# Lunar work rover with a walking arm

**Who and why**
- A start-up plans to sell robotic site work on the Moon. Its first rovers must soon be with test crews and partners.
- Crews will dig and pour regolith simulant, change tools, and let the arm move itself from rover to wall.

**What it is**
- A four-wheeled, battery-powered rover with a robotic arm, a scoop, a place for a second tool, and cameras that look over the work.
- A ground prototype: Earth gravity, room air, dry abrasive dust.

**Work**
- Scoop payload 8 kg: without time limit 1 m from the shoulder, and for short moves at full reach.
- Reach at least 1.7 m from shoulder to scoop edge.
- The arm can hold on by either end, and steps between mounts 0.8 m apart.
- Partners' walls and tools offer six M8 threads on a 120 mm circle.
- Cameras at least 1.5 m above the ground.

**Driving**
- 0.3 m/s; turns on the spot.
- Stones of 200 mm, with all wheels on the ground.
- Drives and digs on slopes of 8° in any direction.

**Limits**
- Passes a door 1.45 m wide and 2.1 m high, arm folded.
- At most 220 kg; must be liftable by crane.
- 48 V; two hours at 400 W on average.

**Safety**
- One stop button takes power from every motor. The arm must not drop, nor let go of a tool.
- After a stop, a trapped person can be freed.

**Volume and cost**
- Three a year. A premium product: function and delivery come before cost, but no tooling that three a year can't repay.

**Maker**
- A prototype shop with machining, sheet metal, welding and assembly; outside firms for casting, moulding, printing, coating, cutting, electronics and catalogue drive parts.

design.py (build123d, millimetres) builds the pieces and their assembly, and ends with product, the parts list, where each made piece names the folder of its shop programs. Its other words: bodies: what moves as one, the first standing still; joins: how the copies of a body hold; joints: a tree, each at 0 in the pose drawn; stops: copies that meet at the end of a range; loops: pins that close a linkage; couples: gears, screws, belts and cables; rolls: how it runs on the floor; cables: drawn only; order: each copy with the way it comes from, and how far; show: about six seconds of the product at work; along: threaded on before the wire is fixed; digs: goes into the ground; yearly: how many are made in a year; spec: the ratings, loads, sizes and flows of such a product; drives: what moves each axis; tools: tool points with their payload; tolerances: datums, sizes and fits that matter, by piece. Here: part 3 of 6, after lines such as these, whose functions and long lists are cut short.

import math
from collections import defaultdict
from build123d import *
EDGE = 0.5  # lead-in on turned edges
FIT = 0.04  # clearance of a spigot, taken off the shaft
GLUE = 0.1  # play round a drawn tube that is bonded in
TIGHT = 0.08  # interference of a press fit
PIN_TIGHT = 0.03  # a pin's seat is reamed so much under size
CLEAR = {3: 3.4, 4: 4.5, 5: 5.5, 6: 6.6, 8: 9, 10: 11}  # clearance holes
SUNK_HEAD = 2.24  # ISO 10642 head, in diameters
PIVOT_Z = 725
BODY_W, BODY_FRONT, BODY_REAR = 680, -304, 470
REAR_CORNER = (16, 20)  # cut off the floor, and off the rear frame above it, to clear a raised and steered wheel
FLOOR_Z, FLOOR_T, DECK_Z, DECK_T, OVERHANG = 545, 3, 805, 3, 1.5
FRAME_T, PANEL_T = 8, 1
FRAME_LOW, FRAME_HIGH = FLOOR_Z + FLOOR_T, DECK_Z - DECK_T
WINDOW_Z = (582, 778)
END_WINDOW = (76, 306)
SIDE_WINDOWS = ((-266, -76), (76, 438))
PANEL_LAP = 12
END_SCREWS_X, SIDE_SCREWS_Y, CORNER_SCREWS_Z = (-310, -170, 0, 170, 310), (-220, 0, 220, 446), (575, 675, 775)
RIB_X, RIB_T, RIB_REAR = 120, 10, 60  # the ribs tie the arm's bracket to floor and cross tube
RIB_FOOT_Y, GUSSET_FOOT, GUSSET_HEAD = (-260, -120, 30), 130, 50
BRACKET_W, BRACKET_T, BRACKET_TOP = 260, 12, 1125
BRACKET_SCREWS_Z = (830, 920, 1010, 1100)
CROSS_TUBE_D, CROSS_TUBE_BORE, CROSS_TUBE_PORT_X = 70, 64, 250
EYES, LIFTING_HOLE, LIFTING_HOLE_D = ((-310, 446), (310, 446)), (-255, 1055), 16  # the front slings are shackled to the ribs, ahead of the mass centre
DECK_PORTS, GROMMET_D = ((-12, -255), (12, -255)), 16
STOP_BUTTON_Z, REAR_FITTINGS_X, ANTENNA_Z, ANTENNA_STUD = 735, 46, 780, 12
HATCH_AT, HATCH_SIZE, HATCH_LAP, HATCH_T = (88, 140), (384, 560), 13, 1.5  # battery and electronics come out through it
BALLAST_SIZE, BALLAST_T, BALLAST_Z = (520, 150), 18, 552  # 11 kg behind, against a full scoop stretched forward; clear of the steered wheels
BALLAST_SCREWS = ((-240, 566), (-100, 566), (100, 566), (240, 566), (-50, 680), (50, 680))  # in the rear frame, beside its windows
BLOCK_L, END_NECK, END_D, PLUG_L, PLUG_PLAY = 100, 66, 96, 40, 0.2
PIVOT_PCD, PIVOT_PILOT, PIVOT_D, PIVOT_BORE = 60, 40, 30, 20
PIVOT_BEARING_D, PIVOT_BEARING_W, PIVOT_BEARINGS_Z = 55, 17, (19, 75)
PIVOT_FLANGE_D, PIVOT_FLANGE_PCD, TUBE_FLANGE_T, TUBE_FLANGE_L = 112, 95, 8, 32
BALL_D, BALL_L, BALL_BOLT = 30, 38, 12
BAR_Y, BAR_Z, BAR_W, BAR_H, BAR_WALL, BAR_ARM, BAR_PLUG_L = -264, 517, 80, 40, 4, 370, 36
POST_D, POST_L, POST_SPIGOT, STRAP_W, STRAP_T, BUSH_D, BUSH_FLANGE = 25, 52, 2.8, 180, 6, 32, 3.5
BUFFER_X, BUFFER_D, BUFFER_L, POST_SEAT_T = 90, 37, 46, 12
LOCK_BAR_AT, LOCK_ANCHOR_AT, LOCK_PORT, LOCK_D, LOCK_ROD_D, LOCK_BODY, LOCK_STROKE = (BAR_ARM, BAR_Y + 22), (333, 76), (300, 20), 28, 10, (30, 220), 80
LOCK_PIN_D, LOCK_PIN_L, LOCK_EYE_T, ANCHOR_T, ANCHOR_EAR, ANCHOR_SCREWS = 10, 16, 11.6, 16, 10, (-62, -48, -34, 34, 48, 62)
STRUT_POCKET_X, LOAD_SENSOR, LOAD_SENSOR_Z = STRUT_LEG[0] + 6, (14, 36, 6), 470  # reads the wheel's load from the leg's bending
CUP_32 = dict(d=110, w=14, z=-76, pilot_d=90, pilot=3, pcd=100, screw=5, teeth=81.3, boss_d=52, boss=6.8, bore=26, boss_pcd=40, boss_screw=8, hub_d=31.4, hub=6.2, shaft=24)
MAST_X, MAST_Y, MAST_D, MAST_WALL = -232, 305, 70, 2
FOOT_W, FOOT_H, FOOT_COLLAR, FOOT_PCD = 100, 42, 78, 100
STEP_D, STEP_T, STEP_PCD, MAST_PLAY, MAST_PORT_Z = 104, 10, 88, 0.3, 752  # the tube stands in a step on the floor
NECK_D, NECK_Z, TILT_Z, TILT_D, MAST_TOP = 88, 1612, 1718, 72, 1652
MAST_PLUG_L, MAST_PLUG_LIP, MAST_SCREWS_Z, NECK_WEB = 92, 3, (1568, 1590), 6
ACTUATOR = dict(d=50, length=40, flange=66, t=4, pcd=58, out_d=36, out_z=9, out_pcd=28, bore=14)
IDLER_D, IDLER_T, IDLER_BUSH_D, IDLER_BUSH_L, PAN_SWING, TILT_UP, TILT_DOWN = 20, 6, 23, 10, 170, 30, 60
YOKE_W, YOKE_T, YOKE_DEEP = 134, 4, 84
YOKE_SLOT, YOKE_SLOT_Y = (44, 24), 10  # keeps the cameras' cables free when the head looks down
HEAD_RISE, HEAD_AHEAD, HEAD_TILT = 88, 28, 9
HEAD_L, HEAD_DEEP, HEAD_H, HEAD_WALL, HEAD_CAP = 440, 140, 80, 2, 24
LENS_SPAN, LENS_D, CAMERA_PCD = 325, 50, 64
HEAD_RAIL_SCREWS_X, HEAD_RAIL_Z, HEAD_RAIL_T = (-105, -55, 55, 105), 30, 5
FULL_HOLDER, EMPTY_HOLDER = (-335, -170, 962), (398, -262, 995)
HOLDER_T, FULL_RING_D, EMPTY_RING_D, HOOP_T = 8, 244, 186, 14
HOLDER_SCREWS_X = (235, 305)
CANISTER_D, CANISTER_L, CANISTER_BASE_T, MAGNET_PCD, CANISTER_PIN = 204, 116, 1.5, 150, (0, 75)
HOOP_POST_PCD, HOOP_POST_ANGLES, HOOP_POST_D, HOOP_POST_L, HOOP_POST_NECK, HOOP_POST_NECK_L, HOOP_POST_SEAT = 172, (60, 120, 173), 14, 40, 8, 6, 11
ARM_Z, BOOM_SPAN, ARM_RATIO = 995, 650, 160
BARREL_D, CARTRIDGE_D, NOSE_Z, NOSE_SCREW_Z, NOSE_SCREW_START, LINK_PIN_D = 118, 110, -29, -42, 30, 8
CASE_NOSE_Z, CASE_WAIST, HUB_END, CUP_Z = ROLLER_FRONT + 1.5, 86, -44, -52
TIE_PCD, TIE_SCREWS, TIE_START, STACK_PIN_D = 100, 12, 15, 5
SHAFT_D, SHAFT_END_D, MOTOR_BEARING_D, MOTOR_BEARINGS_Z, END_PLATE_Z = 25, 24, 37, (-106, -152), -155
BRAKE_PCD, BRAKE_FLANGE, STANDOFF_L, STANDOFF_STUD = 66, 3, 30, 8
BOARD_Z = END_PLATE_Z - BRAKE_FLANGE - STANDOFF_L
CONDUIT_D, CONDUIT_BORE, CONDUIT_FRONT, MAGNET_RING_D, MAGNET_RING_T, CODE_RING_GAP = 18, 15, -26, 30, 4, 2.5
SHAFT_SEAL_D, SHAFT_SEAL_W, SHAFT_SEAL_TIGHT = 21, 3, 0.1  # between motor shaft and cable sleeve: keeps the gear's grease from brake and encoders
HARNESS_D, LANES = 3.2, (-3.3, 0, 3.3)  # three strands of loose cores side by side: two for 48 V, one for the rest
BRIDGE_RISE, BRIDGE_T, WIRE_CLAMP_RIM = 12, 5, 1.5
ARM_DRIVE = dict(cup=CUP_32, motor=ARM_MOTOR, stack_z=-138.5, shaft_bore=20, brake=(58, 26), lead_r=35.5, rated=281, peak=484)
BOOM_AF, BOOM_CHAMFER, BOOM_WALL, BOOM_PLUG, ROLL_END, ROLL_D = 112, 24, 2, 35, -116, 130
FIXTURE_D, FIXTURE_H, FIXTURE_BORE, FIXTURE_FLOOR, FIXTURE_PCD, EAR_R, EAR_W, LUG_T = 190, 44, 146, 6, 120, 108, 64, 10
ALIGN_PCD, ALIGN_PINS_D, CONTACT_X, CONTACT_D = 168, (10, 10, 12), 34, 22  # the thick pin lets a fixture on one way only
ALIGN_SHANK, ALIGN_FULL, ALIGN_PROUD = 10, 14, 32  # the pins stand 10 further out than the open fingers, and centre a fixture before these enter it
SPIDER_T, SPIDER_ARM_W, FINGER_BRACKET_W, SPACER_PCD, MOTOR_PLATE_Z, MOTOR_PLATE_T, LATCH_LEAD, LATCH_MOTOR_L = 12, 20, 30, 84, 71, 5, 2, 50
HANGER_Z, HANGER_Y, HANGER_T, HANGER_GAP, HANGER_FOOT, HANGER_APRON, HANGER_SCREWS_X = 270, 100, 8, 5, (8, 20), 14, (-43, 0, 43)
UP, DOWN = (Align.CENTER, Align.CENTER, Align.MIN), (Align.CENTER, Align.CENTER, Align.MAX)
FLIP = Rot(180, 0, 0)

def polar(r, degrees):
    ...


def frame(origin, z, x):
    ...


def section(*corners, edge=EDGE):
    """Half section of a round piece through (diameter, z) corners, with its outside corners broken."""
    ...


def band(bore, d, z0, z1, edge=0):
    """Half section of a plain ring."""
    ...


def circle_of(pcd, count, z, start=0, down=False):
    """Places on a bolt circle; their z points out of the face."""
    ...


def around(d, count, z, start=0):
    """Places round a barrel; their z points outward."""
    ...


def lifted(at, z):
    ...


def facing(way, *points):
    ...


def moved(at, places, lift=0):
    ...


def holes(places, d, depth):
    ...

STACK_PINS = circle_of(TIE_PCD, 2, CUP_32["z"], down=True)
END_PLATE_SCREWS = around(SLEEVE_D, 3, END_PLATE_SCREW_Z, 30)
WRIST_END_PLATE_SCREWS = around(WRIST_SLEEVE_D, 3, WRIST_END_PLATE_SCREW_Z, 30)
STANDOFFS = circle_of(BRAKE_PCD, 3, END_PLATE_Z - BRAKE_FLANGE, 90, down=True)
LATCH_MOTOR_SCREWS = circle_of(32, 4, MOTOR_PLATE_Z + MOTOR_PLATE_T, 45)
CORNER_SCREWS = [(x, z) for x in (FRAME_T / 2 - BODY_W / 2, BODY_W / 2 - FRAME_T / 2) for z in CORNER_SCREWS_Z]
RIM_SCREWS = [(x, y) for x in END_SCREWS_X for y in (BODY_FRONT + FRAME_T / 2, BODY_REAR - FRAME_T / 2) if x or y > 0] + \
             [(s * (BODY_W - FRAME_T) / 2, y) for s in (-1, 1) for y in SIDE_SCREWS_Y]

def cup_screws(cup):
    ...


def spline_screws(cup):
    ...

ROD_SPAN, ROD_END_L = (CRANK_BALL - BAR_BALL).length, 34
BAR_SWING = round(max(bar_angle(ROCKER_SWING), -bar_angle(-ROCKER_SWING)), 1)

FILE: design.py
BUFFER_Y = round(BAR_Y + BUFFER_X * math.tan(math.radians(BAR_SWING)) + (BAR_W + BUFFER_D) / 2 / math.cos(math.radians(BAR_SWING)), 1)
POSTS = ((0, BAR_Y), (-BUFFER_X, BUFFER_Y), (BUFFER_X, BUFFER_Y))  # the bar turns on the first, and stops on the others' rubber sleeves


def make_differential_strap():
    with BuildPart() as strap:
        with BuildSketch():
            with Locations((0, BODY_FRONT)):
                RectangleRounded(STRAP_W, BUFFER_Y + 16 - BODY_FRONT, 10, align=(Align.CENTER, Align.MIN))
            with Locations((0, BUFFER_Y)):
                SlotCenterToCenter(2 * BUFFER_X, 32)
            with Locations((0, BUFFER_Y - 20)):
                RectangleRounded(110, 36, 12, mode=Mode.SUBTRACT)
            with Locations(*POSTS):
                Circle(CLEAR[8] / 2, mode=Mode.SUBTRACT)
        extrude(amount=STRAP_T)
    return strap.part


def make_post_seat():
    """Lies on the floor from rib to rib, and takes the posts' pull to them"""
    front = BODY_FRONT + FRAME_T + 4
    with BuildPart() as seat:
        with BuildSketch():
            with Locations((0, front)):
                RectangleRounded(2 * RIB_X - RIB_T - 1, BUFFER_Y + 14 - front, 5, align=(Align.CENTER, Align.MIN))
            with Locations((0, BUFFER_Y)):
                RectangleRounded(130, 76, 20, mode=Mode.SUBTRACT)
        extrude(amount=POST_SEAT_T)
        holes([Pos(*p, POST_SEAT_T) for p in POSTS], CLEAR[8], POST_SEAT_T)
    return seat.part


LOCK_TOP = BAR_Z - BAR_H / 2  # the strut's eyes lie under this
LOCK_PIN_Z = LOCK_TOP + BAR_WALL + PLUG_PLAY / 2  # where its shoulder screws seat
LOCK_SPAN = math.dist(LOCK_BAR_AT, LOCK_ANCHOR_AT)
ANCHOR_SCREWS_AT = [((BODY_W - FRAME_T) / 2, LOCK_ANCHOR_AT[1] + y) for y in ANCHOR_SCREWS]


def make_lock_anchor():
    """Hangs under the left side frame"""
    y, ear, sole = LOCK_ANCHOR_AT[1], FLOOR_Z - ANCHOR_EAR, ANCHOR_SCREWS[-1] + 7
    half = [(sole, FLOOR_Z), (sole, ear), (27, ear), (12, LOCK_TOP)]
    with BuildPart() as anchor:
        with BuildSketch():
            Polygon(*[(y + a, z) for a, z in half], *[(y - a, z) for a, z in half[::-1]], align=None)
        extrude(amount=ANCHOR_T)
        holes(facing((0, -1, 0), *[(at, ear, ANCHOR_T / 2 + x - LOCK_ANCHOR_AT[0]) for x, at in ANCHOR_SCREWS_AT]), CLEAR[4], ANCHOR_EAR)
        holes(facing((0, -1, 0), (y, LOCK_TOP, ANCHOR_T / 2)), LOCK_PIN_D + 0.1, LOCK_PIN_Z - LOCK_TOP)
        holes(facing((0, -1, 0), (y, LOCK_PIN_Z, ANCHOR_T / 2)), 8, 17)
    return anchor.part


# ================================================================ body
FRAME_H, SIDE_L, BODY_MID = FRAME_HIGH - FRAME_LOW, BODY_REAR - BODY_FRONT - 2 * FRAME_T, (BODY_FRONT + BODY_REAR) / 2
RIB_FRONT = BODY_FRONT + BRACKET_T
# bought boxes on the floor: their middles and size; the battery stands against the rear frame, to balance the arm
BOXES = {"Battery": ([(78, 378)], (460, 160, 160)), "Power unit": ([(0, 140)], (190, 110, 70)), "Computer": ([(0, -115)], (170, 130, 55)),
         "Radio": ([(0, 20)], (100, 70, 30)), "Corner driver": ([(x, y) for x in (-228, 228) for y in (-130, 130)], (130, 80, 32))}


def box_screws(size):
    """Through the two ears of a bought box."""
    return [Pos(s * (size[0] / 2 + 8), y, 3) for s in (-1, 1) for y in ((-size[1] / 2 + 25, size[1] / 2 - 25) if size[1] > 150 else (0,))]


def window(span):
    with Locations((sum(span) / 2, sum(WINDOW_Z) / 2)):
        RectangleRounded(span[1] - span[0], WINDOW_Z[1] - WINDOW_Z[0], 4, mode=Mode.SUBTRACT)


def edge_holes(xs, ys, m=4):
    """Tapped into the lower and upper edge of an upright frame."""
    holes([p for way, y in zip((-1, 1), ys) for p in facing((0, way, 0), *[(x, y, FRAME_T / 2) for x in xs])], m, 14)


def make_end_frame(rear=False):
    with BuildPart() as plate:
        with BuildSketch():
            with Locations((0, FRAME_LOW)):
                Rectangle(BODY_W, FRAME_H, align=(Align.CENTER, Align.MIN))
            if rear:
                for s in (-1, 1):
                    Polygon(*[(s * (BODY_W / 2 - x), FRAME_LOW + z) for x, z in ((FRAME_T - 1, 0), (0, 0), (0, REAR_CORNER[1]))][::s], align=None, mode=Mode.SUBTRACT)
            window(END_WINDOW)
            window((-END_WINDOW[1], -END_WINDOW[0]))
            if rear:
                with Locations(*[(x, STOP_BUTTON_Z) for x in (-REAR_FITTINGS_X, 0, REAR_FITTINGS_X)]):
                    Circle(22.5 / 2, mode=Mode.SUBTRACT)  # IEC 60947 panel hole
                with Locations((0, ANTENNA_Z)):
                    Circle((ANTENNA_STUD + 0.2) / 2, mode=Mode.SUBTRACT)
        extrude(amount=FRAME_T)
        holes([Pos(x, z, FRAME_T) for x, z in CORNER_SCREWS], CLEAR[4], FRAME_T)
        if rear:
            holes([Pos(*p, FRAME_T) for p in BALLAST_SCREWS], 6, FRAME_T)
        edge_holes([x for x in END_SCREWS_X if x or rear], (FRAME_LOW, FRAME_HIGH))
    return plate.part


def make_rear_frame():
    return make_end_frame(rear=True)


def make_ballast_plate():
    with BuildPart() as plate:
        with BuildSketch():
            with Locations((0, BALLAST_Z)):
                RectangleRounded(*BALLAST_SIZE, 8, align=(Align.CENTER, Align.MIN))
        extrude(amount=BALLAST_T)
        holes([Pos(*p, BALLAST_T) for p in BALLAST_SCREWS], CLEAR[6], BALLAST_T)
    return plate.part


def make_side_frame():
    with BuildPart() as plate:
        with BuildSketch():
            with Locations((BODY_MID, FRAME_LOW)):
                Rectangle(SIDE_L, FRAME_H, align=(Align.CENTER, Align.MIN))
            for span in SIDE_WINDOWS:
                window(span)
            with Locations((0, PIVOT_Z)):
                Circle(CROSS_TUBE_BORE / 2 + 0.15, mode=Mode.SUBTRACT)
        extrude(amount=FRAME_T)
        holes(moved(Pos(0, PIVOT_Z), circle_of(PIVOT_FLANGE_PCD, 6, FRAME_T)), CLEAR[6], FRAME_T)
        edge_holes(SIDE_SCREWS_Y, (FRAME_LOW, FRAME_HIGH))
        edge_holes([y for _, y in ANCHOR_SCREWS_AT], (FRAME_LOW,))
        holes([p for way in (-1, 1) for p in facing((way, 0, 0), *[(BODY_MID + way * SIDE_L / 2, z, FRAME_T / 2) for z in CORNER_SCREWS_Z])], 4, 14)
    return plate.part


def make_panel(span):
    with BuildPart() as panel:
        with BuildSketch():
            RectangleRounded(span[1] - span[0] + 2 * PANEL_LAP, WINDOW_Z[1] - WINDOW_Z[0] + 2 * PANEL_LAP, 5)
        extrude(amount=PANEL_T)
    return panel.part


def make_end_panel():
    return make_panel(END_WINDOW)


def make_short_side_panel():
    return make_panel(SIDE_WINDOWS[0])


def make_long_side_panel():
    return make_panel(SIDE_WINDOWS[1])


STEP_SCREWS = circle_of(STEP_PCD, 3, 0, 60, down=True)


def make_floor():
    with BuildPart() as floor:
        with BuildSketch() as outline:
            with Locations((0, BODY_MID)):
                Rectangle(BODY_W + 2 * OVERHANG, BODY_REAR - BODY_FRONT + 2 * OVERHANG)
            chamfer(outline.vertices().group_by(Axis.Y)[-1], REAR_CORNER[0])
            for points, d in ((RIM_SCREWS + ANCHOR_SCREWS_AT, CLEAR[4]), ([(s * RIB_X, y) for s in (-1, 1) for y in RIB_FOOT_Y], CLEAR[6]), (POSTS, POST_D + 0.2), ([LOCK_PORT], GROMMET_D)):
                with Locations(*points):
                    Circle(d / 2, mode=Mode.SUBTRACT)
        extrude(amount=FLOOR_T)
        holes([Pos(*at) * p for places, size in BOXES.values() for at in places for p in box_screws(size)], CLEAR[4], FLOOR_T)
        holes(moved(Pos(MAST_X, MAST_Y), STEP_SCREWS), CLEAR[5], FLOOR_T)
    return floor.part


HOLDER_SCREWS = [(s * x, holder[1] + HOLDER_T / 2) for s, holder in ((-1, FULL_HOLDER), (1, EMPTY_HOLDER)) for x in HOLDER_SCREWS_X]
HATCH_SCREWS = [Pos(i * (HATCH_SIZE[0] + HATCH_LAP) / 2, j * (HATCH_SIZE[1] + HATCH_LAP) / 4) for i in (-1, 0, 1) for j in range(-2, 3) if i or abs(j) == 2]

def make_deck():
    with BuildPart() as deck:
        with BuildSketch():
            with Locations((0, BODY_MID)):
                Rectangle(BODY_W + 2 * OVERHANG, BODY_REAR - BODY_FRONT + 2 * OVERHANG)
            with Locations(*[(s * RIB_X, BODY_FRONT - OVERHANG) for s in (-1, 1)]):  # slots for the ribs
                Rectangle(RIB_T + 0.6, OVERHANG + BRACKET_T + GUSSET_FOOT + 0.5, align=(Align.CENTER, Align.MIN), mode=Mode.SUBTRACT)
            mast = [(Pos(MAST_X, MAST_Y) * p).position for p in circle_of(FOOT_PCD, 4, 0, 45)]
            for points, d in ((RIM_SCREWS, CLEAR[4]), (HOLDER_SCREWS, CLEAR[5]), (mast + list(EYES), CLEAR[8]), ([(MAST_X, MAST_Y)], MAST_D + 1), (DECK_PORTS, GROMMET_D)):
                with Locations(*points):
                    Circle(d / 2, mode=Mode.SUBTRACT)
            with Locations(HATCH_AT):
                RectangleRounded(*HATCH_SIZE, 15, mode=Mode.SUBTRACT)
        extrude(amount=DECK_T)
        holes(moved(Pos(*HATCH_AT, DECK_T), HATCH_SCREWS), 3, DECK_T)
    return deck.part


def make_hatch():
    with BuildPart() as hatch:
        with BuildSketch():
            RectangleRounded(*[side + 2 * HATCH_LAP for side in HATCH_SIZE], 6)
        extrude(amount=HATCH_T)
        holes(moved(Pos(0, 0, HATCH_T), HATCH_SCREWS), CLEAR[3], HATCH_T)
    return hatch.part


def make_arm_rib():
    with BuildPart() as rib:
        with BuildSketch():
            Polygon((RIB_FRONT, FRAME_LOW), (RIB_REAR, FRAME_LOW), (RIB_REAR, FRAME_HIGH), (RIB_FRONT + GUSSET_FOOT, FRAME_HIGH), (RIB_FRONT + GUSSET_FOOT, DECK_Z + 20),
                    (RIB_FRONT + GUSSET_HEAD, BRACKET_TOP), (RIB_FRONT, BRACKET_TOP), align=None)
            with Locations((0, PIVOT_Z)):
                Circle(CROSS_TUBE_D / 2 + 0.15, mode=Mode.SUBTRACT)
            with Locations(LIFTING_HOLE):
                Circle(LIFTING_HOLE_D / 2, mode=Mode.SUBTRACT)
            with Locations((RIB_FRONT + 34, FRAME_LOW + 26)):
                RectangleRounded(196, 180, 30, align=Align.MIN, mode=Mode.SUBTRACT)
            with Locations((0, FRAME_LOW + 26)):
                RectangleRounded(76, 90, 20, align=(Align.CENTER, Align.MIN), mode=Mode.SUBTRACT)
        extrude(amount=RIB_T)
        holes(facing((0, -1, 0), *[(y, FRAME_LOW, RIB_T / 2) for y in RIB_FOOT_Y]), 6, 18)
        holes(facing((-1, 0, 0), *[(RIB_FRONT, z, RIB_T / 2) for z in BRACKET_SCREWS_Z]), 6, 18)
        holes(facing((0, 1, 0), (RIB_FRONT + 32, BRACKET_TOP, RIB_T / 2)), 4, 14)
    return rib.part


def make_arm_bracket():
    with BuildPart() as plate:
        with BuildSketch():
            with Locations((0, DECK_Z)):
                Rectangle(BRACKET_W, BRACKET_TOP - DECK_Z, align=(Align.CENTER, Align.MIN))
            with Locations((0, DECK_Z + 46)):
                RectangleRounded(170, 50, 12, mode=Mode.SUBTRACT)
            with Locations((0, ARM_Z)):  # behind the fixture, for its contacts
                Circle(CONTACT_X + CONTACT_D / 2 + 2, mode=Mode.SUBTRACT)
        extrude(amount=BRACKET_T)
        holes([Pos(s * RIB_X, z, BRACKET_T) for s in (-1, 1) for z in BRACKET_SCREWS_Z], CLEAR[6], BRACKET_T)
        holes(moved(Pos(0, ARM_Z), circle_of(FIXTURE_PCD, 6, BRACKET_T)), 8, BRACKET_T)
    return plate.part


def make_bracket_top():
    with BuildPart() as top:
        with BuildSketch():
            Rectangle(BRACKET_W, BRACKET_T + GUSSET_HEAD, align=(Align.CENTER, Align.MIN))
            with Locations(*[(s * RIB_X, BRACKET_T + 32) for s in (-1, 1)]):
                Circle(CLEAR[4] / 2, mode=Mode.SUBTRACT)
        extrude(amount=DECK_T)
    return top.part


CROSS_TUBE_L = BODY_W - 2 * FRAME_T


def make_cross_tube():
    """Ties the two pivot housings together"""
    with BuildPart() as tube:
        revolve(band(CROSS_TUBE_BORE, CROSS_TUBE_D, -CROSS_TUBE_L / 2, CROSS_TUBE_L / 2), Axis.Z)
        holes(facing((0, -1, 0), *[(0, -CROSS_TUBE_D / 2, s * CROSS_TUBE_PORT_X) for s in (-1, 1)]), 25, 8)
    return tube.part


def make_tube_flange():
    """Ends the cross tube and takes a pivot's screws, so that the pivot comes out whole"""
    bore, sleeve = CROSS_TUBE_D + 0.3, CROSS_TUBE_D + 8
    with BuildPart() as flange:
        revolve(section((bore, 0), (PIVOT_FLANGE_D, 0), (PIVOT_FLANGE_D, TUBE_FLANGE_T), (sleeve + 4, TUBE_FLANGE_T), (sleeve, TUBE_FLANGE_T + 6), (sleeve, TUBE_FLANGE_L),
                        (bore, TUBE_FLANGE_L)), Axis.Z)
        holes(circle_of(PIVOT_FLANGE_PCD, 6, TUBE_FLANGE_T), 6, TUBE_FLANGE_T)
    return flange.part


# ================================================================ tool holders and the stowed tool
RIM_SCREWS_FULL = circle_of(224, 3, 0, 90, down=True)
HOOP_BOLTS = [Pos(*polar(EMPTY_RING_D / 2 - 7, a)) for a in (205, 335)]
HOOP_POST_HEAD = HOOP_POST_L - HANGER_GAP + 0.3
HOOP_POSTS = [Pos(*polar(HOOP_POST_PCD / 2, a)) * FLIP for a in HOOP_POST_ANGLES]


def holder_outline(side, holder, reach, under, top):
    """A plate that stands on the deck and hangs out over the rocker."""
    x0, x1 = HOLDER_SCREWS_X[0] - 20, HOLDER_SCREWS_X[1] + 25
    inner = abs(holder[0]) - (reach - abs(holder[0]))
    Polygon(*[(side * x, z) for x, z in ((x0, DECK_Z), (x1, DECK_Z), (x1 + 30, under), (reach, under), (reach, top), (inner, top), (x0, under))][::side], align=None)


def make_full_holder():
    x, _, z = FULL_HOLDER
    with BuildPart() as holder:
        with BuildSketch():
            holder_outline(-1, FULL_HOLDER, 462, 840, z - 14)
            with Locations((x, z)):
                Circle(FULL_RING_D / 2)
                Circle(55, mode=Mode.SUBTRACT)
        extrude(amount=HOLDER_T)
        holes(moved(Pos(x, z), circle_of(MAGNET_PCD, 3, HOLDER_T, 30)), 20.1, HOLDER_T)
        holes(moved(Pos(x, z), RIM_SCREWS_FULL), CLEAR[4], HOLDER_T)
        holes([Pos(x, z, HOLDER_T) * Pos(*CANISTER_PIN)], 6 - PIN_TIGHT, HOLDER_T)
        holes(facing((0, -1, 0), *[(-s, DECK_Z, HOLDER_T / 2) for s in HOLDER_SCREWS_X]), 5, 17)
    return holder.part


def make_holder_rim():
    with BuildPart() as rim:
        revolve(band(CANISTER_D + 0.6, FULL_RING_D, 0, 10, 2), Axis.Z)
        holes(RIM_SCREWS_FULL, 4, 10)
    return rim.part


def make_empty_holder():
    x, _, z = EMPTY_HOLDER
    with BuildPart() as holder:
        with BuildSketch():
            holder_outline(1, EMPTY_HOLDER, 494, 884, z)
        extrude(amount=HOLDER_T)
        holes(moved(Pos(x, z, HOLDER_T), HOOP_BOLTS), CLEAR[5], HOLDER_T)
        holes(facing((0, -1, 0), *[(s, DECK_Z, HOLDER_T / 2) for s in HOLDER_SCREWS_X]), 5, 17)
    return holder.part


def make_holder_hoop():
    with BuildPart() as hoop:
        bore, ledge = EMPTY_RING_D - 28, EMPTY_RING_D - 44
        revolve(section((ledge, 0), (EMPTY_RING_D, 0), (EMPTY_RING_D, HOOP_T), (bore, HOOP_T), (bore, 4), (ledge, 4), edge=1.5), Axis.Z)
        holes(moved(Pos(0, 0, HOOP_T), HOOP_BOLTS), CLEAR[5], HOOP_T)
        holes(HOOP_POSTS, HOOP_POST_NECK, HOOP_POST_SEAT)
    return hoop.part


def make_holder_post():
    """Is bonded into the hoop's back with retaining compound; the scoop's side lies against its head"""
    d, tip, shank, head, root = HOOP_POST_D, HOOP_POST_L, HOOP_POST_NECK - FIT, HOOP_POST_HEAD, HOOP_POST_HEAD - HOOP_POST_NECK_L
    with BuildPart() as post:
        revolve(section((0, 1.5 - HOOP_POST_SEAT), (shank, 1.5 - HOOP_POST_SEAT), (shank, 0), (d, 0), (d, tip), (0, tip)), Axis.Z)
        revolve(section((HOOP_POST_NECK, root), (d + 1, root), (d + 1, head + 1.5), (d, head + 1.5), (d - 3, head), (HOOP_POST_NECK, head), edge=0), Axis.Z, mode=Mode.SUBTRACT)
    return post.part


def make_canister():
    """The stowed tool: a sample drum behind a fixture."""
    with BuildPart() as canister:
        revolve(section((0, CANISTER_L), (CANISTER_D - 8, CANISTER_L), (CANISTER_D, CANISTER_L - 4), (CANISTER_D, 0), (CANISTER_D - 5, 0), (CANISTER_D - 5, CANISTER_L - 12),
                        (CANISTER_D - 13, CANISTER_L - 8), (100, CANISTER_L - 8), (100, CANISTER_L - 3), (0, CANISTER_L - 3)), Axis.Z)
        holes(circle_of(FIXTURE_PCD, 6, CANISTER_L), 8, 8)
    return canister.part


def make_canister_base():
    """Magnetic stainless, for the holder's magnets"""
    with BuildPart() as base:
        Cylinder(CANISTER_D / 2, CANISTER_BASE_T, align=UP)
        holes([Pos(*CANISTER_PIN, CANISTER_BASE_T)], 7, CANISTER_BASE_T)  # for the pin that clocks it
    return base.part


# ================================================================ mast
FOOT_TUBE_SCREWS = around(MAST_D, 6, FOOT_COLLAR - 16, 90)
MAST_SCREWS = [p for z in MAST_SCREWS_Z for p in around(MAST_D, 3, z, 75)]
MAST_L, PAN_SEAT = MAST_TOP - FRAME_LOW, MAST_TOP + MAST_PLUG_LIP
YOKE_RISE, YOKE_INSIDE, TILT = HEAD_RISE - HEAD_H / 2, YOKE_W / 2 - YOKE_T, Rot(-HEAD_TILT, 0, 0)
ACTUATOR_SCREWS, ACTUATOR_THREADS = circle_of(ACTUATOR["pcd"], 4, ACTUATOR["t"], 45), circle_of(ACTUATOR["out_pcd"], 4, ACTUATOR["out_z"], 45)
# From the tilt axis's middle: the actuator's seat, and the idler, which offers the yoke the same face.
TILT_DRIVE, TILT_IDLER = (frame((s * (YOKE_INSIDE - ACTUATOR["out_z"]), 0, 0), (s, 0, 0), (0, 1, 0)) for s in (1, -1))
TILT_SCREWS = moved(TILT_DRIVE, ACTUATOR_THREADS, YOKE_T) + moved(TILT_IDLER, ACTUATOR_THREADS, YOKE_T)
HEAD_RAIL = frame((0, HEAD_WALL - HEAD_DEEP / 2, HEAD_RAIL_Z), (0, -1, 0), (1, 0, 0))
HEAD_RAIL_SCREWS = [Pos(x, 0) for x in HEAD_RAIL_SCREWS_X]
YOKE_SCREWS = [Pos(x, y) for x in (-44, 44) for y in (-30, 30)]
LENSES = [frame((s * LENS_SPAN / 2, -HEAD_DEEP / 2, 0), (0, -1, 0), (1, 0, 0)) for s in (-1, 1)]
HEAD_CAP_SCREWS = facing((0, -1, 0), *[(-9, -HEAD_DEEP / 2, z) for z in (-20, 20)]) + facing((0, 1, 0), *[(-9, HEAD_DEEP / 2, z) for z in (-20, 20)])
HEAD_ENDS = [Pos(HEAD_L / 2, 0, 0), Rot(0, 0, 180) * Pos(HEAD_L / 2, 0, 0)]


def make_mast_foot():
    with BuildPart() as foot:
        with BuildSketch():
            RectangleRounded(FOOT_W, FOOT_W, 6)
        extrude(amount=FOOT_H)
        Cylinder(42, FOOT_COLLAR, align=UP)
        holes([Pos(0, 0, FOOT_COLLAR)], MAST_D + MAST_PLAY, FOOT_COLLAR)
        holes(circle_of(FOOT_PCD, 4, 0, 45, down=True), 8, 22)
        holes(moved(Pos(), FOOT_TUBE_SCREWS, 7), 6, 8)
    return foot.part


def make_mast_step():
    with BuildPart() as step:
        with BuildSketch():
            Circle(STEP_D / 2)
            Circle((MAST_D + MAST_PLAY) / 2, mode=Mode.SUBTRACT)
        extrude(amount=STEP_T)
        holes(STEP_SCREWS, 5, STEP_T)
    return step.part


def make_mast_tube():
    with BuildPart() as tube:
        revolve(band(MAST_D - 2 * MAST_WALL, MAST_D, 0, MAST_L), Axis.Z)
        holes(moved(Pos(0, 0, -FRAME_LOW), MAST_SCREWS), CLEAR[3], 3)
        holes(facing((0, -1, 0), (0, -MAST_D / 2, MAST_PORT_Z - FRAME_LOW)), 25, 8)
    return tube.part


def make_mast_plug():
    """Seats the pan actuator in the tube's top"""
    spigot, end, bore = MAST_D - 2 * MAST_WALL - 2 * GLUE, MAST_TOP - MAST_PLUG_L, ACTUATOR["d"] + 0.1
    with BuildPart() as plug:
        revolve(section((bore, PAN_SEAT), (MAST_D, PAN_SEAT), (MAST_D, MAST_TOP), (spigot, MAST_TOP), (spigot, end), (58, end), (58, PAN_SEAT - 14), (bore, PAN_SEAT - 14)), Axis.Z)
        holes(moved(Pos(0, 0, PAN_SEAT), ACTUATOR_SCREWS, -ACTUATOR["t"]), 3, 10)
        holes(moved(Pos(), MAST_SCREWS, -MAST_WALL), 3, 4.5)
    return plug.part


def make_mast_neck():
    """Turns on the pan actuator, and houses the tilt actuator; its top is rounded for the yoke's swing."""
    axis, output = Pos(0, 0, TILT_Z - NECK_Z), PAN_SEAT + ACTUATOR["out_z"] - NECK_Z
    with BuildPart() as neck:
        Cylinder(NECK_D / 2, TILT_Z - NECK_Z + NECK_D / 2, align=UP)
        chamfer(neck.edges().filter_by(GeomType.CIRCLE).sort_by(Axis.Z)[0], 2)
        with BuildSketch(Plane.YZ):
            with Locations((0, TILT_Z - NECK_Z)):
                Circle(YOKE_RISE - YOKE_T - 3)
                Rectangle(2 * NECK_D, 2 * NECK_D, align=(Align.CENTER, Align.MAX))
        extrude(amount=NECK_D, both=True, mode=Mode.INTERSECT)
        with Locations(axis):
            Cylinder(TILT_D / 2, 2 * YOKE_INSIDE - 2, rotation=(0, 90, 0))
        holes([FLIP], MAST_D + 1, output - 1.5)
        holes([FLIP], ACTUATOR["out_d"] + 0.3, output)
        holes([FLIP], ACTUATOR["bore"], output + NECK_WEB)
        holes([lifted(axis, NECK_D)], 60, TILT_Z - NECK_Z + NECK_D - output - NECK_WEB)
        holes(moved(Pos(0, 0, PAN_SEAT - NECK_Z), ACTUATOR_THREADS, NECK_WEB), CLEAR[3], NECK_WEB)
        holes([axis * lifted(TILT_DRIVE, 10)], ACTUATOR["flange"] + 0.6, 10)
        holes([axis * TILT_DRIVE], ACTUATOR["d"] + 0.4, ACTUATOR["length"])
        holes(moved(axis * TILT_DRIVE, ACTUATOR_SCREWS, -ACTUATOR["t"]), 2.3, 12)
        holes([axis * lifted(TILT_IDLER, 10)], ACTUATOR["out_d"] + 2, 10 - ACTUATOR["out_z"] + IDLER_T + 0.3)
        holes([axis * lifted(TILT_IDLER, 10)], IDLER_BUSH_D + 0.2, 10 - ACTUATOR["out_z"] + IDLER_T + 0.3 + IDLER_BUSH_L)
        holes([axis * TILT_IDLER], IDLER_D + 1, YOKE_INSIDE - 30)
        holes([p for z in (14, 28, 42) for p in around(NECK_D, 1, z, 200)], 3, 2)
    return neck.part


def make_tilt_idler():
    face, journal = ACTUATOR["out_z"], IDLER_D - 0.06
    with BuildPart() as idler:
        revolve(section((0, face), (ACTUATOR["out_d"], face), (ACTUATOR["out_d"], face - IDLER_T), (journal, face - IDLER_T), (journal, face - IDLER_T - IDLER_BUSH_L - 1),
                        (0, face - IDLER_T - IDLER_BUSH_L - 1)), Axis.Z)
        holes(ACTUATOR_THREADS, 3, IDLER_T)
    return idler.part


def make_head_yoke():
    rise = YOKE_RISE
    with BuildPart() as yoke:
        with BuildSketch(Plane.XZ):
            with Locations((0, rise)):
                RectangleRounded(YOKE_W, 4 * rise, 2 * YOKE_T + 1, align=(Align.CENTER, Align.MAX))
            with Locations((0, rise - YOKE_T)):
                RectangleRounded(YOKE_W - 2 * YOKE_T, 4 * rise, YOKE_T + 1, align=(Align.CENTER, Align.MAX), mode=Mode.SUBTRACT)
        extrude(amount=YOKE_DEEP / 2, both=True)
        with BuildSketch(Plane.YZ):
            Circle(YOKE_DEEP / 2)
            Rectangle(YOKE_DEEP, rise, align=(Align.CENTER, Align.MIN))
        extrude(amount=YOKE_W, both=True, mode=Mode.INTERSECT)
        holes(TILT_SCREWS, CLEAR[3], YOKE_T)
        holes(moved(Pos(0, 0, rise), YOKE_SCREWS), CLEAR[4], YOKE_T)
        with BuildSketch(Plane.XY.offset(rise)):
            with Locations((0, YOKE_SLOT_Y)):
                SlotOverall(*YOKE_SLOT, 90)
        extrude(amount=-YOKE_T, mode=Mode.SUBTRACT)
    return yoke.part


def make_camera_head():
    with BuildPart() as head:
        with BuildSketch(Plane.YZ):
            RectangleRounded(HEAD_DEEP, HEAD_H, HEAD_WALL)
            Rectangle(HEAD_DEEP - 2 * HEAD_WALL, HEAD_H - 2 * HEAD_WALL, mode=Mode.SUBTRACT)
        extrude(amount=HEAD_L / 2, both=True)
        holes(LENSES, LENS_D + 1, HEAD_WALL)
        holes([lens * p for lens in LENSES for p in circle_of(CAMERA_PCD, 4, 0, 45)], CLEAR[3], HEAD_WALL)
        holes(moved(HEAD_RAIL, HEAD_RAIL_SCREWS, HEAD_WALL), CLEAR[3], HEAD_WALL)
        holes([end * p for end in HEAD_ENDS for p in HEAD_CAP_SCREWS], CLEAR[4], HEAD_WALL)
        holes(moved(Pos(0, HEAD_AHEAD, -HEAD_H / 2) * FLIP, YOKE_SCREWS), 3.3, HEAD_WALL)
        with BuildSketch(Plane.XY.offset(-HEAD_H / 2)):
            with Locations((0, HEAD_AHEAD + YOKE_SLOT_Y)):
                SlotOverall(*YOKE_SLOT, 90)
        extrude(amount=HEAD_WALL, mode=Mode.SUBTRACT)
    return head.part


def make_head_rail():
    """Stiffens the head's front wall between the cameras, and takes their cables' ties"""
    with BuildPart() as rail:
        with BuildSketch():
            RectangleRounded(2 * HEAD_RAIL_SCREWS_X[-1] + 14, 14, 3)
        extrude(amount=HEAD_RAIL_T)
        holes(moved(Pos(0, 0, HEAD_RAIL_T), HEAD_RAIL_SCREWS), 3, HEAD_RAIL_T)
    return rail.part


def make_head_cap():
    inside = (HEAD_DEEP - 2 * HEAD_WALL - 0.4, HEAD_H - 2 * HEAD_WALL - 0.4)
    with BuildPart() as cap:
        Box(HEAD_CAP, HEAD_DEEP, HEAD_H, align=(Align.MIN, Align.CENTER, Align.CENTER))
        fillet(cap.edges().filter_by(Axis.Y).group_by(Axis.X)[-1].sort_by(Axis.Z)[-1], 16)
        Box(18, *inside, align=(Align.MAX, Align.CENTER, Align.CENTER))
        with Locations((HEAD_CAP - 8, 0, 0)):
            Box(40, inside[0] - 28, inside[1] - 10, align=(Align.MAX, Align.CENTER, Align.CENTER), mode=Mode.SUBTRACT)
        holes(moved(Pos(), HEAD_CAP_SCREWS, -HEAD_WALL - 0.2), 3.3, 14)
    return cap.part


# ================================================================ bought parts
CAP_HEAD = {3: 5.5, 4: 7, 5: 8.5, 6: 10, 8: 13, 12: 18}  # ISO 4762
BUTTON_HEAD = {3: 5.7, 4: 7.6, 5: 9.5, 6: 10.5, 8: 14}  # ISO 7380
KEY = {3: 2, 4: 2.5, 5: 3, 6: 4, 8: 5, 12: 9.5}
NUTS = {3: (5.5, 2.4, 4), 4: (7, 3.2, 5), 5: (8, 4.7, 6.2), 8: (13, 6.8, 9.2)}  # ISO 10511: flats, hexagon, height


def turned(*corners, edge=0):
    """A plain round part."""
    with BuildPart() as part:
        revolve(section(*corners, edge=edge), Axis.Z)
    return part.part


def make_ring(bore, d, length):
    return turned((bore, 0), (d, 0), (d, length), (bore, length), edge=0.3)


def screw(m, length, head, top, key):
    with BuildPart() as part:
        revolve(section((0, -length), (0.76 * m, -length), (m, 0.12 * m - length), *head, (0, top), edge=0), Axis.Z)
        with BuildSketch(Plane.XY.offset(top)):
            RegularPolygon(key / 2, 6, major_radius=False)
        extrude(amount=-0.4 * m, mode=Mode.SUBTRACT)
    return part.part


def make_cap_screw(m, length):
    d = CAP_HEAD[m]
    return screw(m, length, [(m, 0), (d, 0), (d, 0.9 * m), (0.9 * d, m)], m, KEY[m] + 0.5)


def make_button_screw(m, length):
    d, h = BUTTON_HEAD[m], 0.55 * m
    return screw(m, length, [(m, 0), (d, 0), (d, 0.15 * h), (0.85 * d, 0.55 * h), (0.48 * d, h)], h, KEY[m])


def make_flanged_screw():
    """ISO 7380-2, M5 x 16."""
    return screw(5, 16, [(5, 0), (11.8, 0), (11.8, 1), (9.5, 1), (8, 2), (4.6, 2.75)], 2.75, KEY[5])


def make_sunk_screw(m, length):
    return screw(m, length, [(m, (1 - SUNK_HEAD) * m / 2), (SUNK_HEAD * m, 0)], 0, KEY[m])


def make_set_screw(m, length):
    return screw(m, length, [(m, 0)], 0, m / 2)


def make_tapping_screw(d, length):
    head, top = 1.9 * d, 0.8 * d
    return turned((0, -length), (0.2 * d, -length), (d, 0.8 * d - length), (d, 0), (head, 0), (head, 0.6 * top), (0.65 * head, top), (0, top))


def make_lock_nut(m):
    flats, hexagon, height = NUTS[m]
    with BuildPart() as nut:
        with BuildSketch():
            RegularPolygon(flats / 2, 6, major_radius=False)
        extrude(amount=hexagon)
        Cylinder(0.46 * flats, height, align=UP)
        Hole(m / 2)
    return nut.part


def make_thin_nut():
    with BuildPart() as nut:
        with BuildSketch():
            RegularPolygon(9, 6, major_radius=False)
        extrude(amount=6)
        Hole(6)
    return nut.part


def make_dowel(d, length):
    return turned((0, 0), (d - 1, 0), (d, 0.5), (d, length - 0.5), (d - 1, length), (0, length))


def make_locating_pin(d):
    """Its shank lies under z = 0, and is bonded in with retaining compound. It tapers past its fitting length, so that it can't bind, and ends in a cone."""
    return turned((0, -ALIGN_SHANK), (d - 1, -ALIGN_SHANK), (d - FIT, 0.5 - ALIGN_SHANK), (d - FIT, 0), (d, 0), (d, ALIGN_FULL), (d - 1.5, ALIGN_PROUD - 4), (d - 6, ALIGN_PROUD), (0, ALIGN_PROUD))


def make_pull_dowel(length):
    """Its head lies on z = 0, with a thread to draw it out by."""
    d = LINK_PIN_D
    return turned((0, -length), (d - 1, -length), (d, 0.5 - length), (d, -0.5), (d - 1, 0), (4.2, 0), (4.2, -6), (0, -6))


def make_standoff():
    with BuildPart() as standoff:
        with BuildSketch():
            RegularPolygon(2.75, 6, major_radius=False)
        extrude(amount=STANDOFF_L)
        Cylinder(1.5, STANDOFF_STUD, align=DOWN)
        holes([Pos(0, 0, STANDOFF_L)], 3, 8)
    return standoff.part


def make_lip_seal(shaft, d, width):
    return turned((d - 0.8, 0), (d, 0.4), (d, width - 0.4), (d - 0.8, width), (d - 3, width), (d - 3, 1.2), (shaft + 3, 1.2), (shaft + 1.6, width - 0.6), (shaft - 0.3, width - 1), (shaft + 1.5, 0))


def make_shaft_seal():
    """Its lip points along z, toward the grease."""
    d, width, lip = SHAFT_SEAL_D + SHAFT_SEAL_TIGHT, SHAFT_SEAL_W, CONDUIT_D - FIT
    return turned((d - 0.6, 0), (d, 0.3), (d, width - 0.4), (d - 0.8, width - 0.4), (d - 0.8, 1), (lip + 1, 1), (lip + 0.8, width - 0.4), (lip, width - 0.7), (lip + 0.5, 0))


def make_wire_clamp():
    """A slit rubber plug, which its bore squeezes onto the harness; its rim lies on z = 0."""
    d = CONDUIT_BORE + 0.3
    with BuildPart() as plug:
        revolve(section((0, -BRIDGE_T), (d - 1.5, -BRIDGE_T), (d, 1 - BRIDGE_T), (d, 0), (CONDUIT_D, 0), (CONDUIT_D, WIRE_CLAMP_RIM), (0, WIRE_CLAMP_RIM), edge=0), Axis.Z)
        with BuildSketch():
            SlotCenterToCenter(LANES[-1] - LANES[0], HARNESS_D, 90)
        extrude(amount=BRIDGE_T, both=True, mode=Mode.SUBTRACT)
    return plug.part


def make_circular_spline(cup):
    with BuildPart() as ring:
        revolve(band(cup["teeth"] + 0.1, cup["d"] - 0.02, cup["z"] - cup["w"], cup["z"], EDGE), Axis.Z)
        holes(spline_screws(cup), CLEAR[cup["screw"]], cup["w"])
        if cup is CUP_32:
            pilot, top = cup["pilot_d"] - 0.02, cup["z"] + cup["pilot"]
            revolve(section((cup["teeth"] + 2, cup["z"]), (pilot, cup["z"]), (pilot, top - EDGE), (pilot - 2 * EDGE, top), (cup["teeth"] + 2, top), edge=0), Axis.Z)
            holes(moved(Pos(), STACK_PINS, cup["w"]), CLEAR[STACK_PIN_D], cup["w"])
    return ring.part


def make_flexspline(cup):
    d, mouth, bore, boss, back = cup["teeth"] - 0.6, cup["z"] - cup["w"], cup["bore"], cup["boss_d"], CUP_Z - cup["boss"]
    with BuildPart() as flexspline:
        revolve(section((bore, CUP_Z), (boss, CUP_Z), (boss, CUP_Z - 0.5), (d - 8, CUP_Z - 0.5), (d - 1, CUP_Z - 4), (d, cup["z"]), (d, mouth), (d - 3, mouth),
                        (d - 3, CUP_Z - 4.5), (d - 9, CUP_Z - 1.5), (boss, CUP_Z - 1.5), (boss, back), (bore, back), edge=0), Axis.Z)
        holes(cup_screws(cup), CLEAR[cup["boss_screw"]], cup["boss"])
    return flexspline.part


def make_wave_generator(cup):
    d, face, hub = cup["teeth"] - 4.1, cup["z"] - cup["w"] + 0.3, cup["z"] - cup["w"] - cup["hub"]
    return turned((cup["shaft"], cup["z"]), (d, cup["z"]), (d, face), (cup["hub_d"], face), (cup["hub_d"], hub), (cup["shaft"], hub), edge=EDGE)


def make_stator(motor):
    d, stack, winding, gap, rim = (motor[key] for key in ("d", "stack", "winding", "gap_d", "rim"))
    return turned((gap, 0), (gap + 2, 0), (gap + 2, -winding), (d - 2 * rim, -winding), (d - 2 * rim, 0), (d, 0), (d, stack), (d - 2 * rim, stack),
                  (d - 2 * rim, stack + winding), (gap + 2, stack + winding), (gap + 2, stack), (gap, stack), edge=0.3)


def make_rotor(motor):
    return turned((motor["bore"], -2), (motor["gap_d"] - 1, -2), (motor["gap_d"] - 1, motor["stack"] + 2), (motor["bore"], motor["stack"] + 2), edge=0.3)


def make_reducer_housing(gear):
    with BuildPart() as case:
        body, top, shaft, room = gear["body"] - FIT, gear["out_z"] - 1, gear["shaft"] + 0.9, gear["out_d"] + 0.9
        revolve(section((shaft, -gear["depth"]), (body, -gear["depth"]), (body, 0), (gear["flange"], 0), (gear["flange"], gear["t"]), (gear["body"], gear["t"]),
                        (gear["body"], top), (room, top), (room, 2), (shaft, 2)), Axis.Z)
        holes(circle_of(gear["pcd"], 12, gear["t"]), CLEAR[gear["screw"]], gear["t"])
    return case.part


def reducer_threads(gear):
    """The tapped holes of the output, and of the input."""
    return circle_of(gear["out_pcd"], gear["out_n"], gear["out_z"]), circle_of(gear["in_pcd"], 6, gear["out_z"] + 1 - gear["length"], down=True)


def make_reducer_output(gear):
    with BuildPart() as disc:
        revolve(band(gear["shaft"] + 0.9, gear["out_d"], 2.3, gear["out_z"], 0.2), Axis.Z)
        holes(reducer_threads(gear)[0], 4, 8)
    return disc.part


def make_reducer_input(gear):
    top, neck = gear["out_z"] + 1, -gear["depth"] - 0.4
    with BuildPart() as shaft:
        revolve(section((gear["bore"], top - gear["length"]), (gear["in_d"], top - gear["length"]), (gear["in_d"], neck), (gear["shaft"], neck), (gear["shaft"], top),
                        (gear["bore"], top), edge=0), Axis.Z)
        holes(reducer_threads(gear)[1], 3, 5.2)
    return shaft.part


def make_eared_case(d, length, bore, pcd, ears, t):
    """Case of a brake or an encoder, screwed down through its ears."""
    with BuildPart() as case:
        Cylinder(d / 2, length, align=UP)
        with BuildSketch():
            with PolarLocations(pcd / 2 - 4, ears):
                SlotCenterToCenter(8, 7)
        extrude(amount=t)
        Hole(bore / 2)
        holes(circle_of(pcd, ears, t), CLEAR[3], t)
    return case.part


def make_hub(bore, d, z0, z1):
    """The turning part of a brake or an encoder."""
    return turned((bore, z0), (d, z0), (d, z1), (bore, z1), edge=0.3)


def make_latch_motor():
    with BuildPart() as case:
        Cylinder(20, LATCH_MOTOR_L, align=DOWN)
        holes(moved(Pos(0, 0, -MOTOR_PLATE_Z - MOTOR_PLATE_T), LATCH_MOTOR_SCREWS), 3, 7)
        holes([Pos()], 8.1, 12)
    return case.part


def make_ethernet_switch():
    with BuildPart() as switch:
        Box(26, 26, 6, align=DOWN)
    return switch.part


def make_lead_screw():
    return turned((0, -11.9), (8, -11.9), (8, 68), (0, 68))


def make_lead_nut():
    return turned((8.2, -3), (24, -3), (24, 0), (18 - FIT, 0), (18 - FIT, SPIDER_T), (8.2, SPIDER_T))


def make_fitting(d, behind, rim, proud, top):
    """A round panel fitting: its flange lies on z = 0, its barrel goes through the panel."""
    return turned((0, -behind), (d - 1, -behind), (d, 1 - behind), (d, 0), (rim, 0), (rim, 2), (top + 1.5, 2), (top, proud), (0, proud))


def make_snap_fitting(d, rim, proud, top):
    """A round fitting whose barb catches behind a boom's wall."""
    neck, catch = d - 0.2, -BOOM_WALL - 0.1
    return turned((0, -18), (d - 1, -18), (neck, -17), (neck, catch - 4), (d + 0.8, catch), (neck, catch), (neck, 0), (rim, 0), (rim, 2), (top + 1.5, 2), (top, proud), (0, proud))


def make_square_fitting(w, h, behind, proud):
    """And a square one, with two barbs."""
    with BuildPart() as fitting:
        with BuildSketch():
            RectangleRounded(w - 0.2, h - 0.2, 2.2)
        extrude(amount=-behind)
        with BuildSketch(Plane.YZ.offset(-w / 4)):
            with Locations((0, -BOOM_WALL - 0.1)):
                Polygon((-h / 2 - 0.4, 0), (0.1 - h / 2, -4), (h / 2 - 0.1, -4), (h / 2 + 0.4, 0), align=None)
        extrude(amount=w / 2)
        with BuildSketch():
            RectangleRounded(w + 4, h + 4, 3)
        extrude(amount=2)
        Box(w - 4, h - 6, proud, align=UP)
    return fitting.part


def make_mast_camera():
    with BuildPart() as camera:
        with Locations((0, 0, -HEAD_WALL)):
            Box(56, 56, 40, align=DOWN)
            Cylinder(LENS_D / 2, HEAD_WALL + 14, align=UP)
        fillet(camera.edges().sort_by(Axis.Z)[-1], 12)
        holes(circle_of(CAMERA_PCD, 4, -HEAD_WALL, 45), 3, 8)
    return camera.part


def make_actuator_case():
    a = ACTUATOR
    with BuildPart() as case:
        revolve(section((a["bore"], -a["length"]), (a["d"], -a["length"]), (a["d"], 0), (a["flange"], 0), (a["flange"], a["t"]), (a["out_d"] + 0.6, a["t"]), (a["out_d"] + 0.6, -2),
                        (a["bore"], -2)), Axis.Z)
        holes(ACTUATOR_SCREWS, CLEAR[3], a["t"])
    return case.part


def make_actuator_output():
    with BuildPart() as output:
        revolve(band(ACTUATOR["bore"], ACTUATOR["out_d"], -1.7, ACTUATOR["out_z"], 0.3), Axis.Z)
        holes(ACTUATOR_THREADS, 3, 8)
    return output.part


def make_release_converter():
    with BuildPart() as converter:
        Box(26, 50, 11, align=UP)
    return converter.part


def make_box(size):
    with BuildPart() as box:
        with BuildSketch():
            RectangleRounded(*size[:2], 5)
        extrude(amount=size[2])
        Box(size[0] + 32, size[1] - 12, 3, align=UP)
        holes(box_screws(size), CLEAR[4], 3)
    return box.part


def make_stop_button():
    with BuildPart() as button:
        revolve(section((0, -19), (22, -19), (22, 0), (29.5, 0), (29.5, 11), (18, 11), (18, 20), (40, 20), (40, 39), (0, 39), edge=0), Axis.Z)
        fillet(button.edges().sort_by(Axis.Z)[-1], 9)
    return button.part


def make_key_switch():
    with BuildPart() as switch:
        revolve(section((0, -19), (22, -19), (22, 0), (30, 0), (30, 9), (19, 9), (19, 14), (0, 14), edge=0), Axis.Z)
        with Locations((0, 0, 14)):
            Box(2.5, 8, 8, align=DOWN, mode=Mode.SUBTRACT)
    return switch.part


def make_stop_contacts():
    with BuildPart() as block:
        with Locations((0, 0, -FRAME_T)):
            Box(30, 38, 42, align=DOWN)
            Cylinder(11, 13, align=DOWN, mode=Mode.SUBTRACT)
    return block.part


def make_eye_bolt():
    with BuildPart() as bolt:
        revolve(section((0, -16), (8, -16), (8, 0), (20, 0), (20, 2.7), (5, 6), (0, 6), edge=0), Axis.Z)
        with Locations(Location((0, 0, 18.5), (90, 0, 0))):
            Torus(14, 4)
    return bolt.part


def make_rod_end():
    """Its eye lies round z; its shank runs along x."""
    with BuildPart() as eye:
        Cylinder(21, 11)
        with Locations(Pos(19, 0, 0) * Rot(0, 90, 0)):
            Cylinder(6, ROD_END_L + 1, align=UP)
        Sphere(BALL_D / 2 + 0.03, rotation=(0, 0, 90), mode=Mode.SUBTRACT)
    return eye.part


def make_rod_end_ball():
    with BuildPart() as ball:
        Sphere(BALL_D / 2)
        for end in (-BALL_L / 2, BALL_L / 2):  # its conical spacers
            revolve(section((0, 0), (16, 0), (16, 0.7 * end), (22, 0.95 * end), (22, end), (0, end), edge=0), Axis.Z)
        Hole(BALL_BOLT / 2 + 0.05)
    return ball.part


def make_bush():
    return turned((POST_D, BUSH_FLANGE), (39, BUSH_FLANGE), (39, 0), (BUSH_D + TIGHT, 0), (BUSH_D + TIGHT, -15.5), (BUSH_D - 1, -16.5), (POST_D, -16.5))


def make_buffer():
    return make_ring(POST_D, BUFFER_D, BUFFER_L)


def lock_eye(x, shank_d, shank_end):
    """An eye of the locking strut, which lies along x."""
    with Locations((x, 0, 0)):
        Cylinder(10, LOCK_EYE_T)
        Cylinder(LOCK_PIN_D / 2 + 0.03, LOCK_EYE_T, mode=Mode.SUBTRACT)
    start = x + math.copysign(7, shank_end - x)
    with Locations(((start + shank_end) / 2, 0, 0)):
        Cylinder(shank_d / 2, abs(shank_end - start), rotation=(0, 90, 0))


LOCK_PISTON = LOCK_BODY[1] - 15 - LOCK_STROKE / 2


def make_lock_cylinder():
    start, end = LOCK_BODY
    with BuildPart() as cylinder:
        lock_eye(0, LOCK_ROD_D, start)
        with Locations(Pos((start + end) / 2, 0, 0) * Rot(0, 90, 0)):
            Cylinder(LOCK_D / 2, end - start)
        with Locations(Pos(LOCK_PISTON, 0, 0) * Rot(0, 90, 0)):
            Cylinder(11.05, LOCK_STROKE + 10, mode=Mode.SUBTRACT)
            Cylinder(LOCK_ROD_D / 2 + 0.04, end, align=UP, mode=Mode.SUBTRACT)
    return cylinder.part


def make_lock_rod():
    with BuildPart() as rod:
        lock_eye(LOCK_SPAN, LOCK_ROD_D, LOCK_PISTON)
        with Locations(Pos(LOCK_PISTON, 0, 0) * Rot(0, 90, 0)):
            Cylinder(11, 10)
    return rod.part


def make_shoulder_screw():
    """ISO 7379; its shoulder seats on z = 0."""
    d, top = LOCK_PIN_D - 0.02, LOCK_PIN_L + 7
    return screw(8, 13, [(8, -2.8), (6.3, -2.8), (6.3, 0), (d, 0), (d, LOCK_PIN_L), (16, LOCK_PIN_L), (16, top)], top, KEY[8])


def make_load_sensor():
    with BuildPart() as sensor:
        Box(*LOAD_SENSOR, align=UP)
    return sensor.part


def make_taper_outer_ring():
    """Its back lies on z = 0."""
    return turned((44, 0), (PIVOT_BEARING_D, 0), (PIVOT_BEARING_D, 13), (51.4, 13), edge=0.3)


def make_taper_inner_ring():
    return turned((PIVOT_D, 0), (37, 0), (43.8, 1), (50.6, 13), (50.6, 14.5), (41, PIVOT_BEARING_W), (PIVOT_D, PIVOT_BEARING_W), edge=0.3)

def make_shaft_nut():
    with BuildPart() as nut:
        revolve(section((PIVOT_D, 0), (37.5, 0), (45, 2), (45, 7), (PIVOT_D, 7), edge=0), Axis.Z)
        with PolarLocations(22.5, 4):
            Box(4, 5, 20, mode=Mode.SUBTRACT)
    return nut.part


def make_grommet():
    return turned((10, 2), (20, 2), (20, 0), (GROMMET_D, 0), (GROMMET_D, -DECK_T), (18, -DECK_T), (17, -DECK_T - 2), (10, -DECK_T - 2))


# ================================================================ putting it together
PLACES, BODIES = defaultdict(list), defaultdict(list, body=[])
JOINS, JOINTS, LOOPS, COUPLES, DRIVES, WHEELS = [], [], [], [], [], []
FRONT, BACK = (0, 0, 1), (0, 0, -1)
LOCKED = ", thread lock"  # the rover shakes: every machine screw goes in with a medium thread lock


def point(at, *p):
    return [round(v, 3) for v in (at * Pos(*p)).position]


def heading(at, way=FRONT):
    return [round(v, 6) for v in (at * Pos(*way)).position - at.position]


def upright(y):
    """For a plate drawn in x and height, whose back is at y."""
    return frame((0, y, 0), (0, -1, 0), (1, 0, 0))


def sideways(x):
    """For a plate drawn in y and height, that starts at x."""
    return frame((x, 0, 0), (1, 0, 0), (0, 1, 0))


class Kit:
    """Pieces that go together on the bench, in order. A way is given in the frame of what is put."""

    def __init__(self, name, body):
        self.name, self.body, self.steps = name, body, []

    def copy(self, piece, at, body=None):
        PLACES[piece].append(at)
        BODIES[body or self.body].append(f"{piece}-{len(PLACES[piece])}")
        return BODIES[body or self.body][-1]

    def step(self, copies, at, way, travel, **more):
        self.steps.append({"put": copies, "from": heading(at, way), "travel": travel, **more} if self.steps else {"put": copies})

    def put(self, piece, at, way=FRONT, travel=120, body=None, **joins):
        copy = self.copy(piece, at, body)
        self.step([copy], at, way, travel)
        JOINS.extend([copy, other, how] for how, other in joins.items())
        return copy

    def unit(self, at, way, travel, *parts):
        """The parts of one bought unit, as (piece, body), or with the angle by which the part is turned."""
        copies = [self.copy(piece, at * Rot(0, 0, sum(turn)), body) for piece, body, *turn in parts]
        self.step(copies, at, way, travel)
        return copies

    def screws(self, piece, at, places, lift=0, body=None, sunk=0):
        ways, length = defaultdict(list), int(piece.split("x")[-1]) if piece[-1].isdigit() and "x" in piece else 12
        piece += LOCKED if " screw M" in piece else ""
        for p in moved(at, places, lift):
            ways[tuple(heading(p))].append(self.copy(piece, p, body))
        self.steps += [{"put": copies, "from": list(way), "travel": length + sunk + 4} for way, copies in ways.items()]

    def pins(self, piece, at, places, *seats, body=None):
        """Each is pressed into these copies."""
        for place in moved(at, places):
            pin = self.put(piece, place, FRONT, 20, body)
            pressed(*[(pin, seat) for seat in seats])

    def add(self, kit, at=Pos(), way=FRONT, travel=120, **more):
        self.steps.append({"group": kit.name, "steps": kit.steps})
        if len(self.steps) == 1:
            self.steps.append({"put": ["@" + kit.name]})
        else:
            self.step(["@" + kit.name], at, way, travel, **more)


def joint(name, on, moves, at, span=None, kind="hinge", **more):
    JOINTS.append({"name": name, "type": kind, "on": on, "moves": moves, "at": point(at), "axis": heading(at), **({"range": span} if span else {}), **more})


def geared(name, at, housing, ratio, gear, motor, **rating):
    """The rotor that drives a joint through its strain wave gear."""
    joint(f"{name} rotor", housing, f"{name} rotor", at)
    COUPLES.append({"follows": f"{name} rotor", "drive": name, "ratio": ratio, "between": gear, "unit": True})
    DRIVES.append({"joint": name, "by": motor, **rating})


def latest(piece, back=0):
    return f"{piece}-{len(PLACES[piece]) - back}"


def pressed(*pairs):
    JOINS.extend([a, b, "press"] for a, b in pairs)


def bonded(*pairs):
    JOINS.extend([a, b, "glue"] for a, b in pairs)


# ---------------------------------------------------------------- arm
def sized(drive, piece):
    """A piece's name in this size of drive."""
    return piece if drive is ARM_DRIVE else "Wrist " + piece.removeprefix("Arm ").lower()


def arm_motor(name, at, drive, fixed, rotor):
    """Brake hub and wave generator are pressed on while the shaft's other end can be backed, so that no force passes through the bearings."""
    bearing, stack = (("Motor bearing outer ring", fixed), ("Motor bearing inner ring", rotor)), lifted(at, drive["stack_z"])
    shaft = Kit(f"{name} shaft", rotor)
    spindle = shaft.put(sized(drive, "Motor shaft"), at)
    magnets = shaft.put(sized(drive, "Arm rotor"), stack, BACK, glue=spindle)
    shaft.put("Shaft seal", lifted(at, BOARD_Z + CODE_RING_GAP), BACK, 10, press=spindle)

    motor = Kit(f"{name} motor", fixed)
    sleeve = motor.put(sized(drive, "Motor sleeve"), at)
    front = motor.unit(lifted(at, MOTOR_BEARINGS_Z[0]), BACK, 60, *bearing)
    stator = motor.put(sized(drive, "Arm stator"), stack, BACK, 60, glue=sleeve)
    motor.add(shaft, at, BACK, 90)
    rear = motor.unit(lifted(at, MOTOR_BEARINGS_Z[1]), BACK, 50, *bearing)
    plate = motor.put(sized(drive, "Motor end plate"), at, BACK, 50)
    motor.screws("Sunk screw M3x8", at, END_PLATE_SCREWS if drive is ARM_DRIVE else WRIST_END_PLATE_SCREWS)
    _, hub = motor.unit(lifted(at, END_PLATE_Z) * Rot(0, 0, 90) * FLIP, FRONT, 40, (sized(drive, "Arm brake"), fixed), (sized(drive, "Arm brake hub"), rotor))
    motor.screws("Standoff", at, STANDOFFS)
    generator = motor.put(sized(drive, "Wave generator"), at, FRONT, 30, rotor, press=spindle)
    motor.put("Motor encoder ring", lifted(at, BOARD_Z + CODE_RING_GAP), BACK, 20, rotor, glue=spindle)
    bonded((front[0], sleeve), (rear[0], plate))
    pressed((front[1], spindle), (rear[1], spindle), (hub, spindle))
    return motor, generator, [stator, magnets]
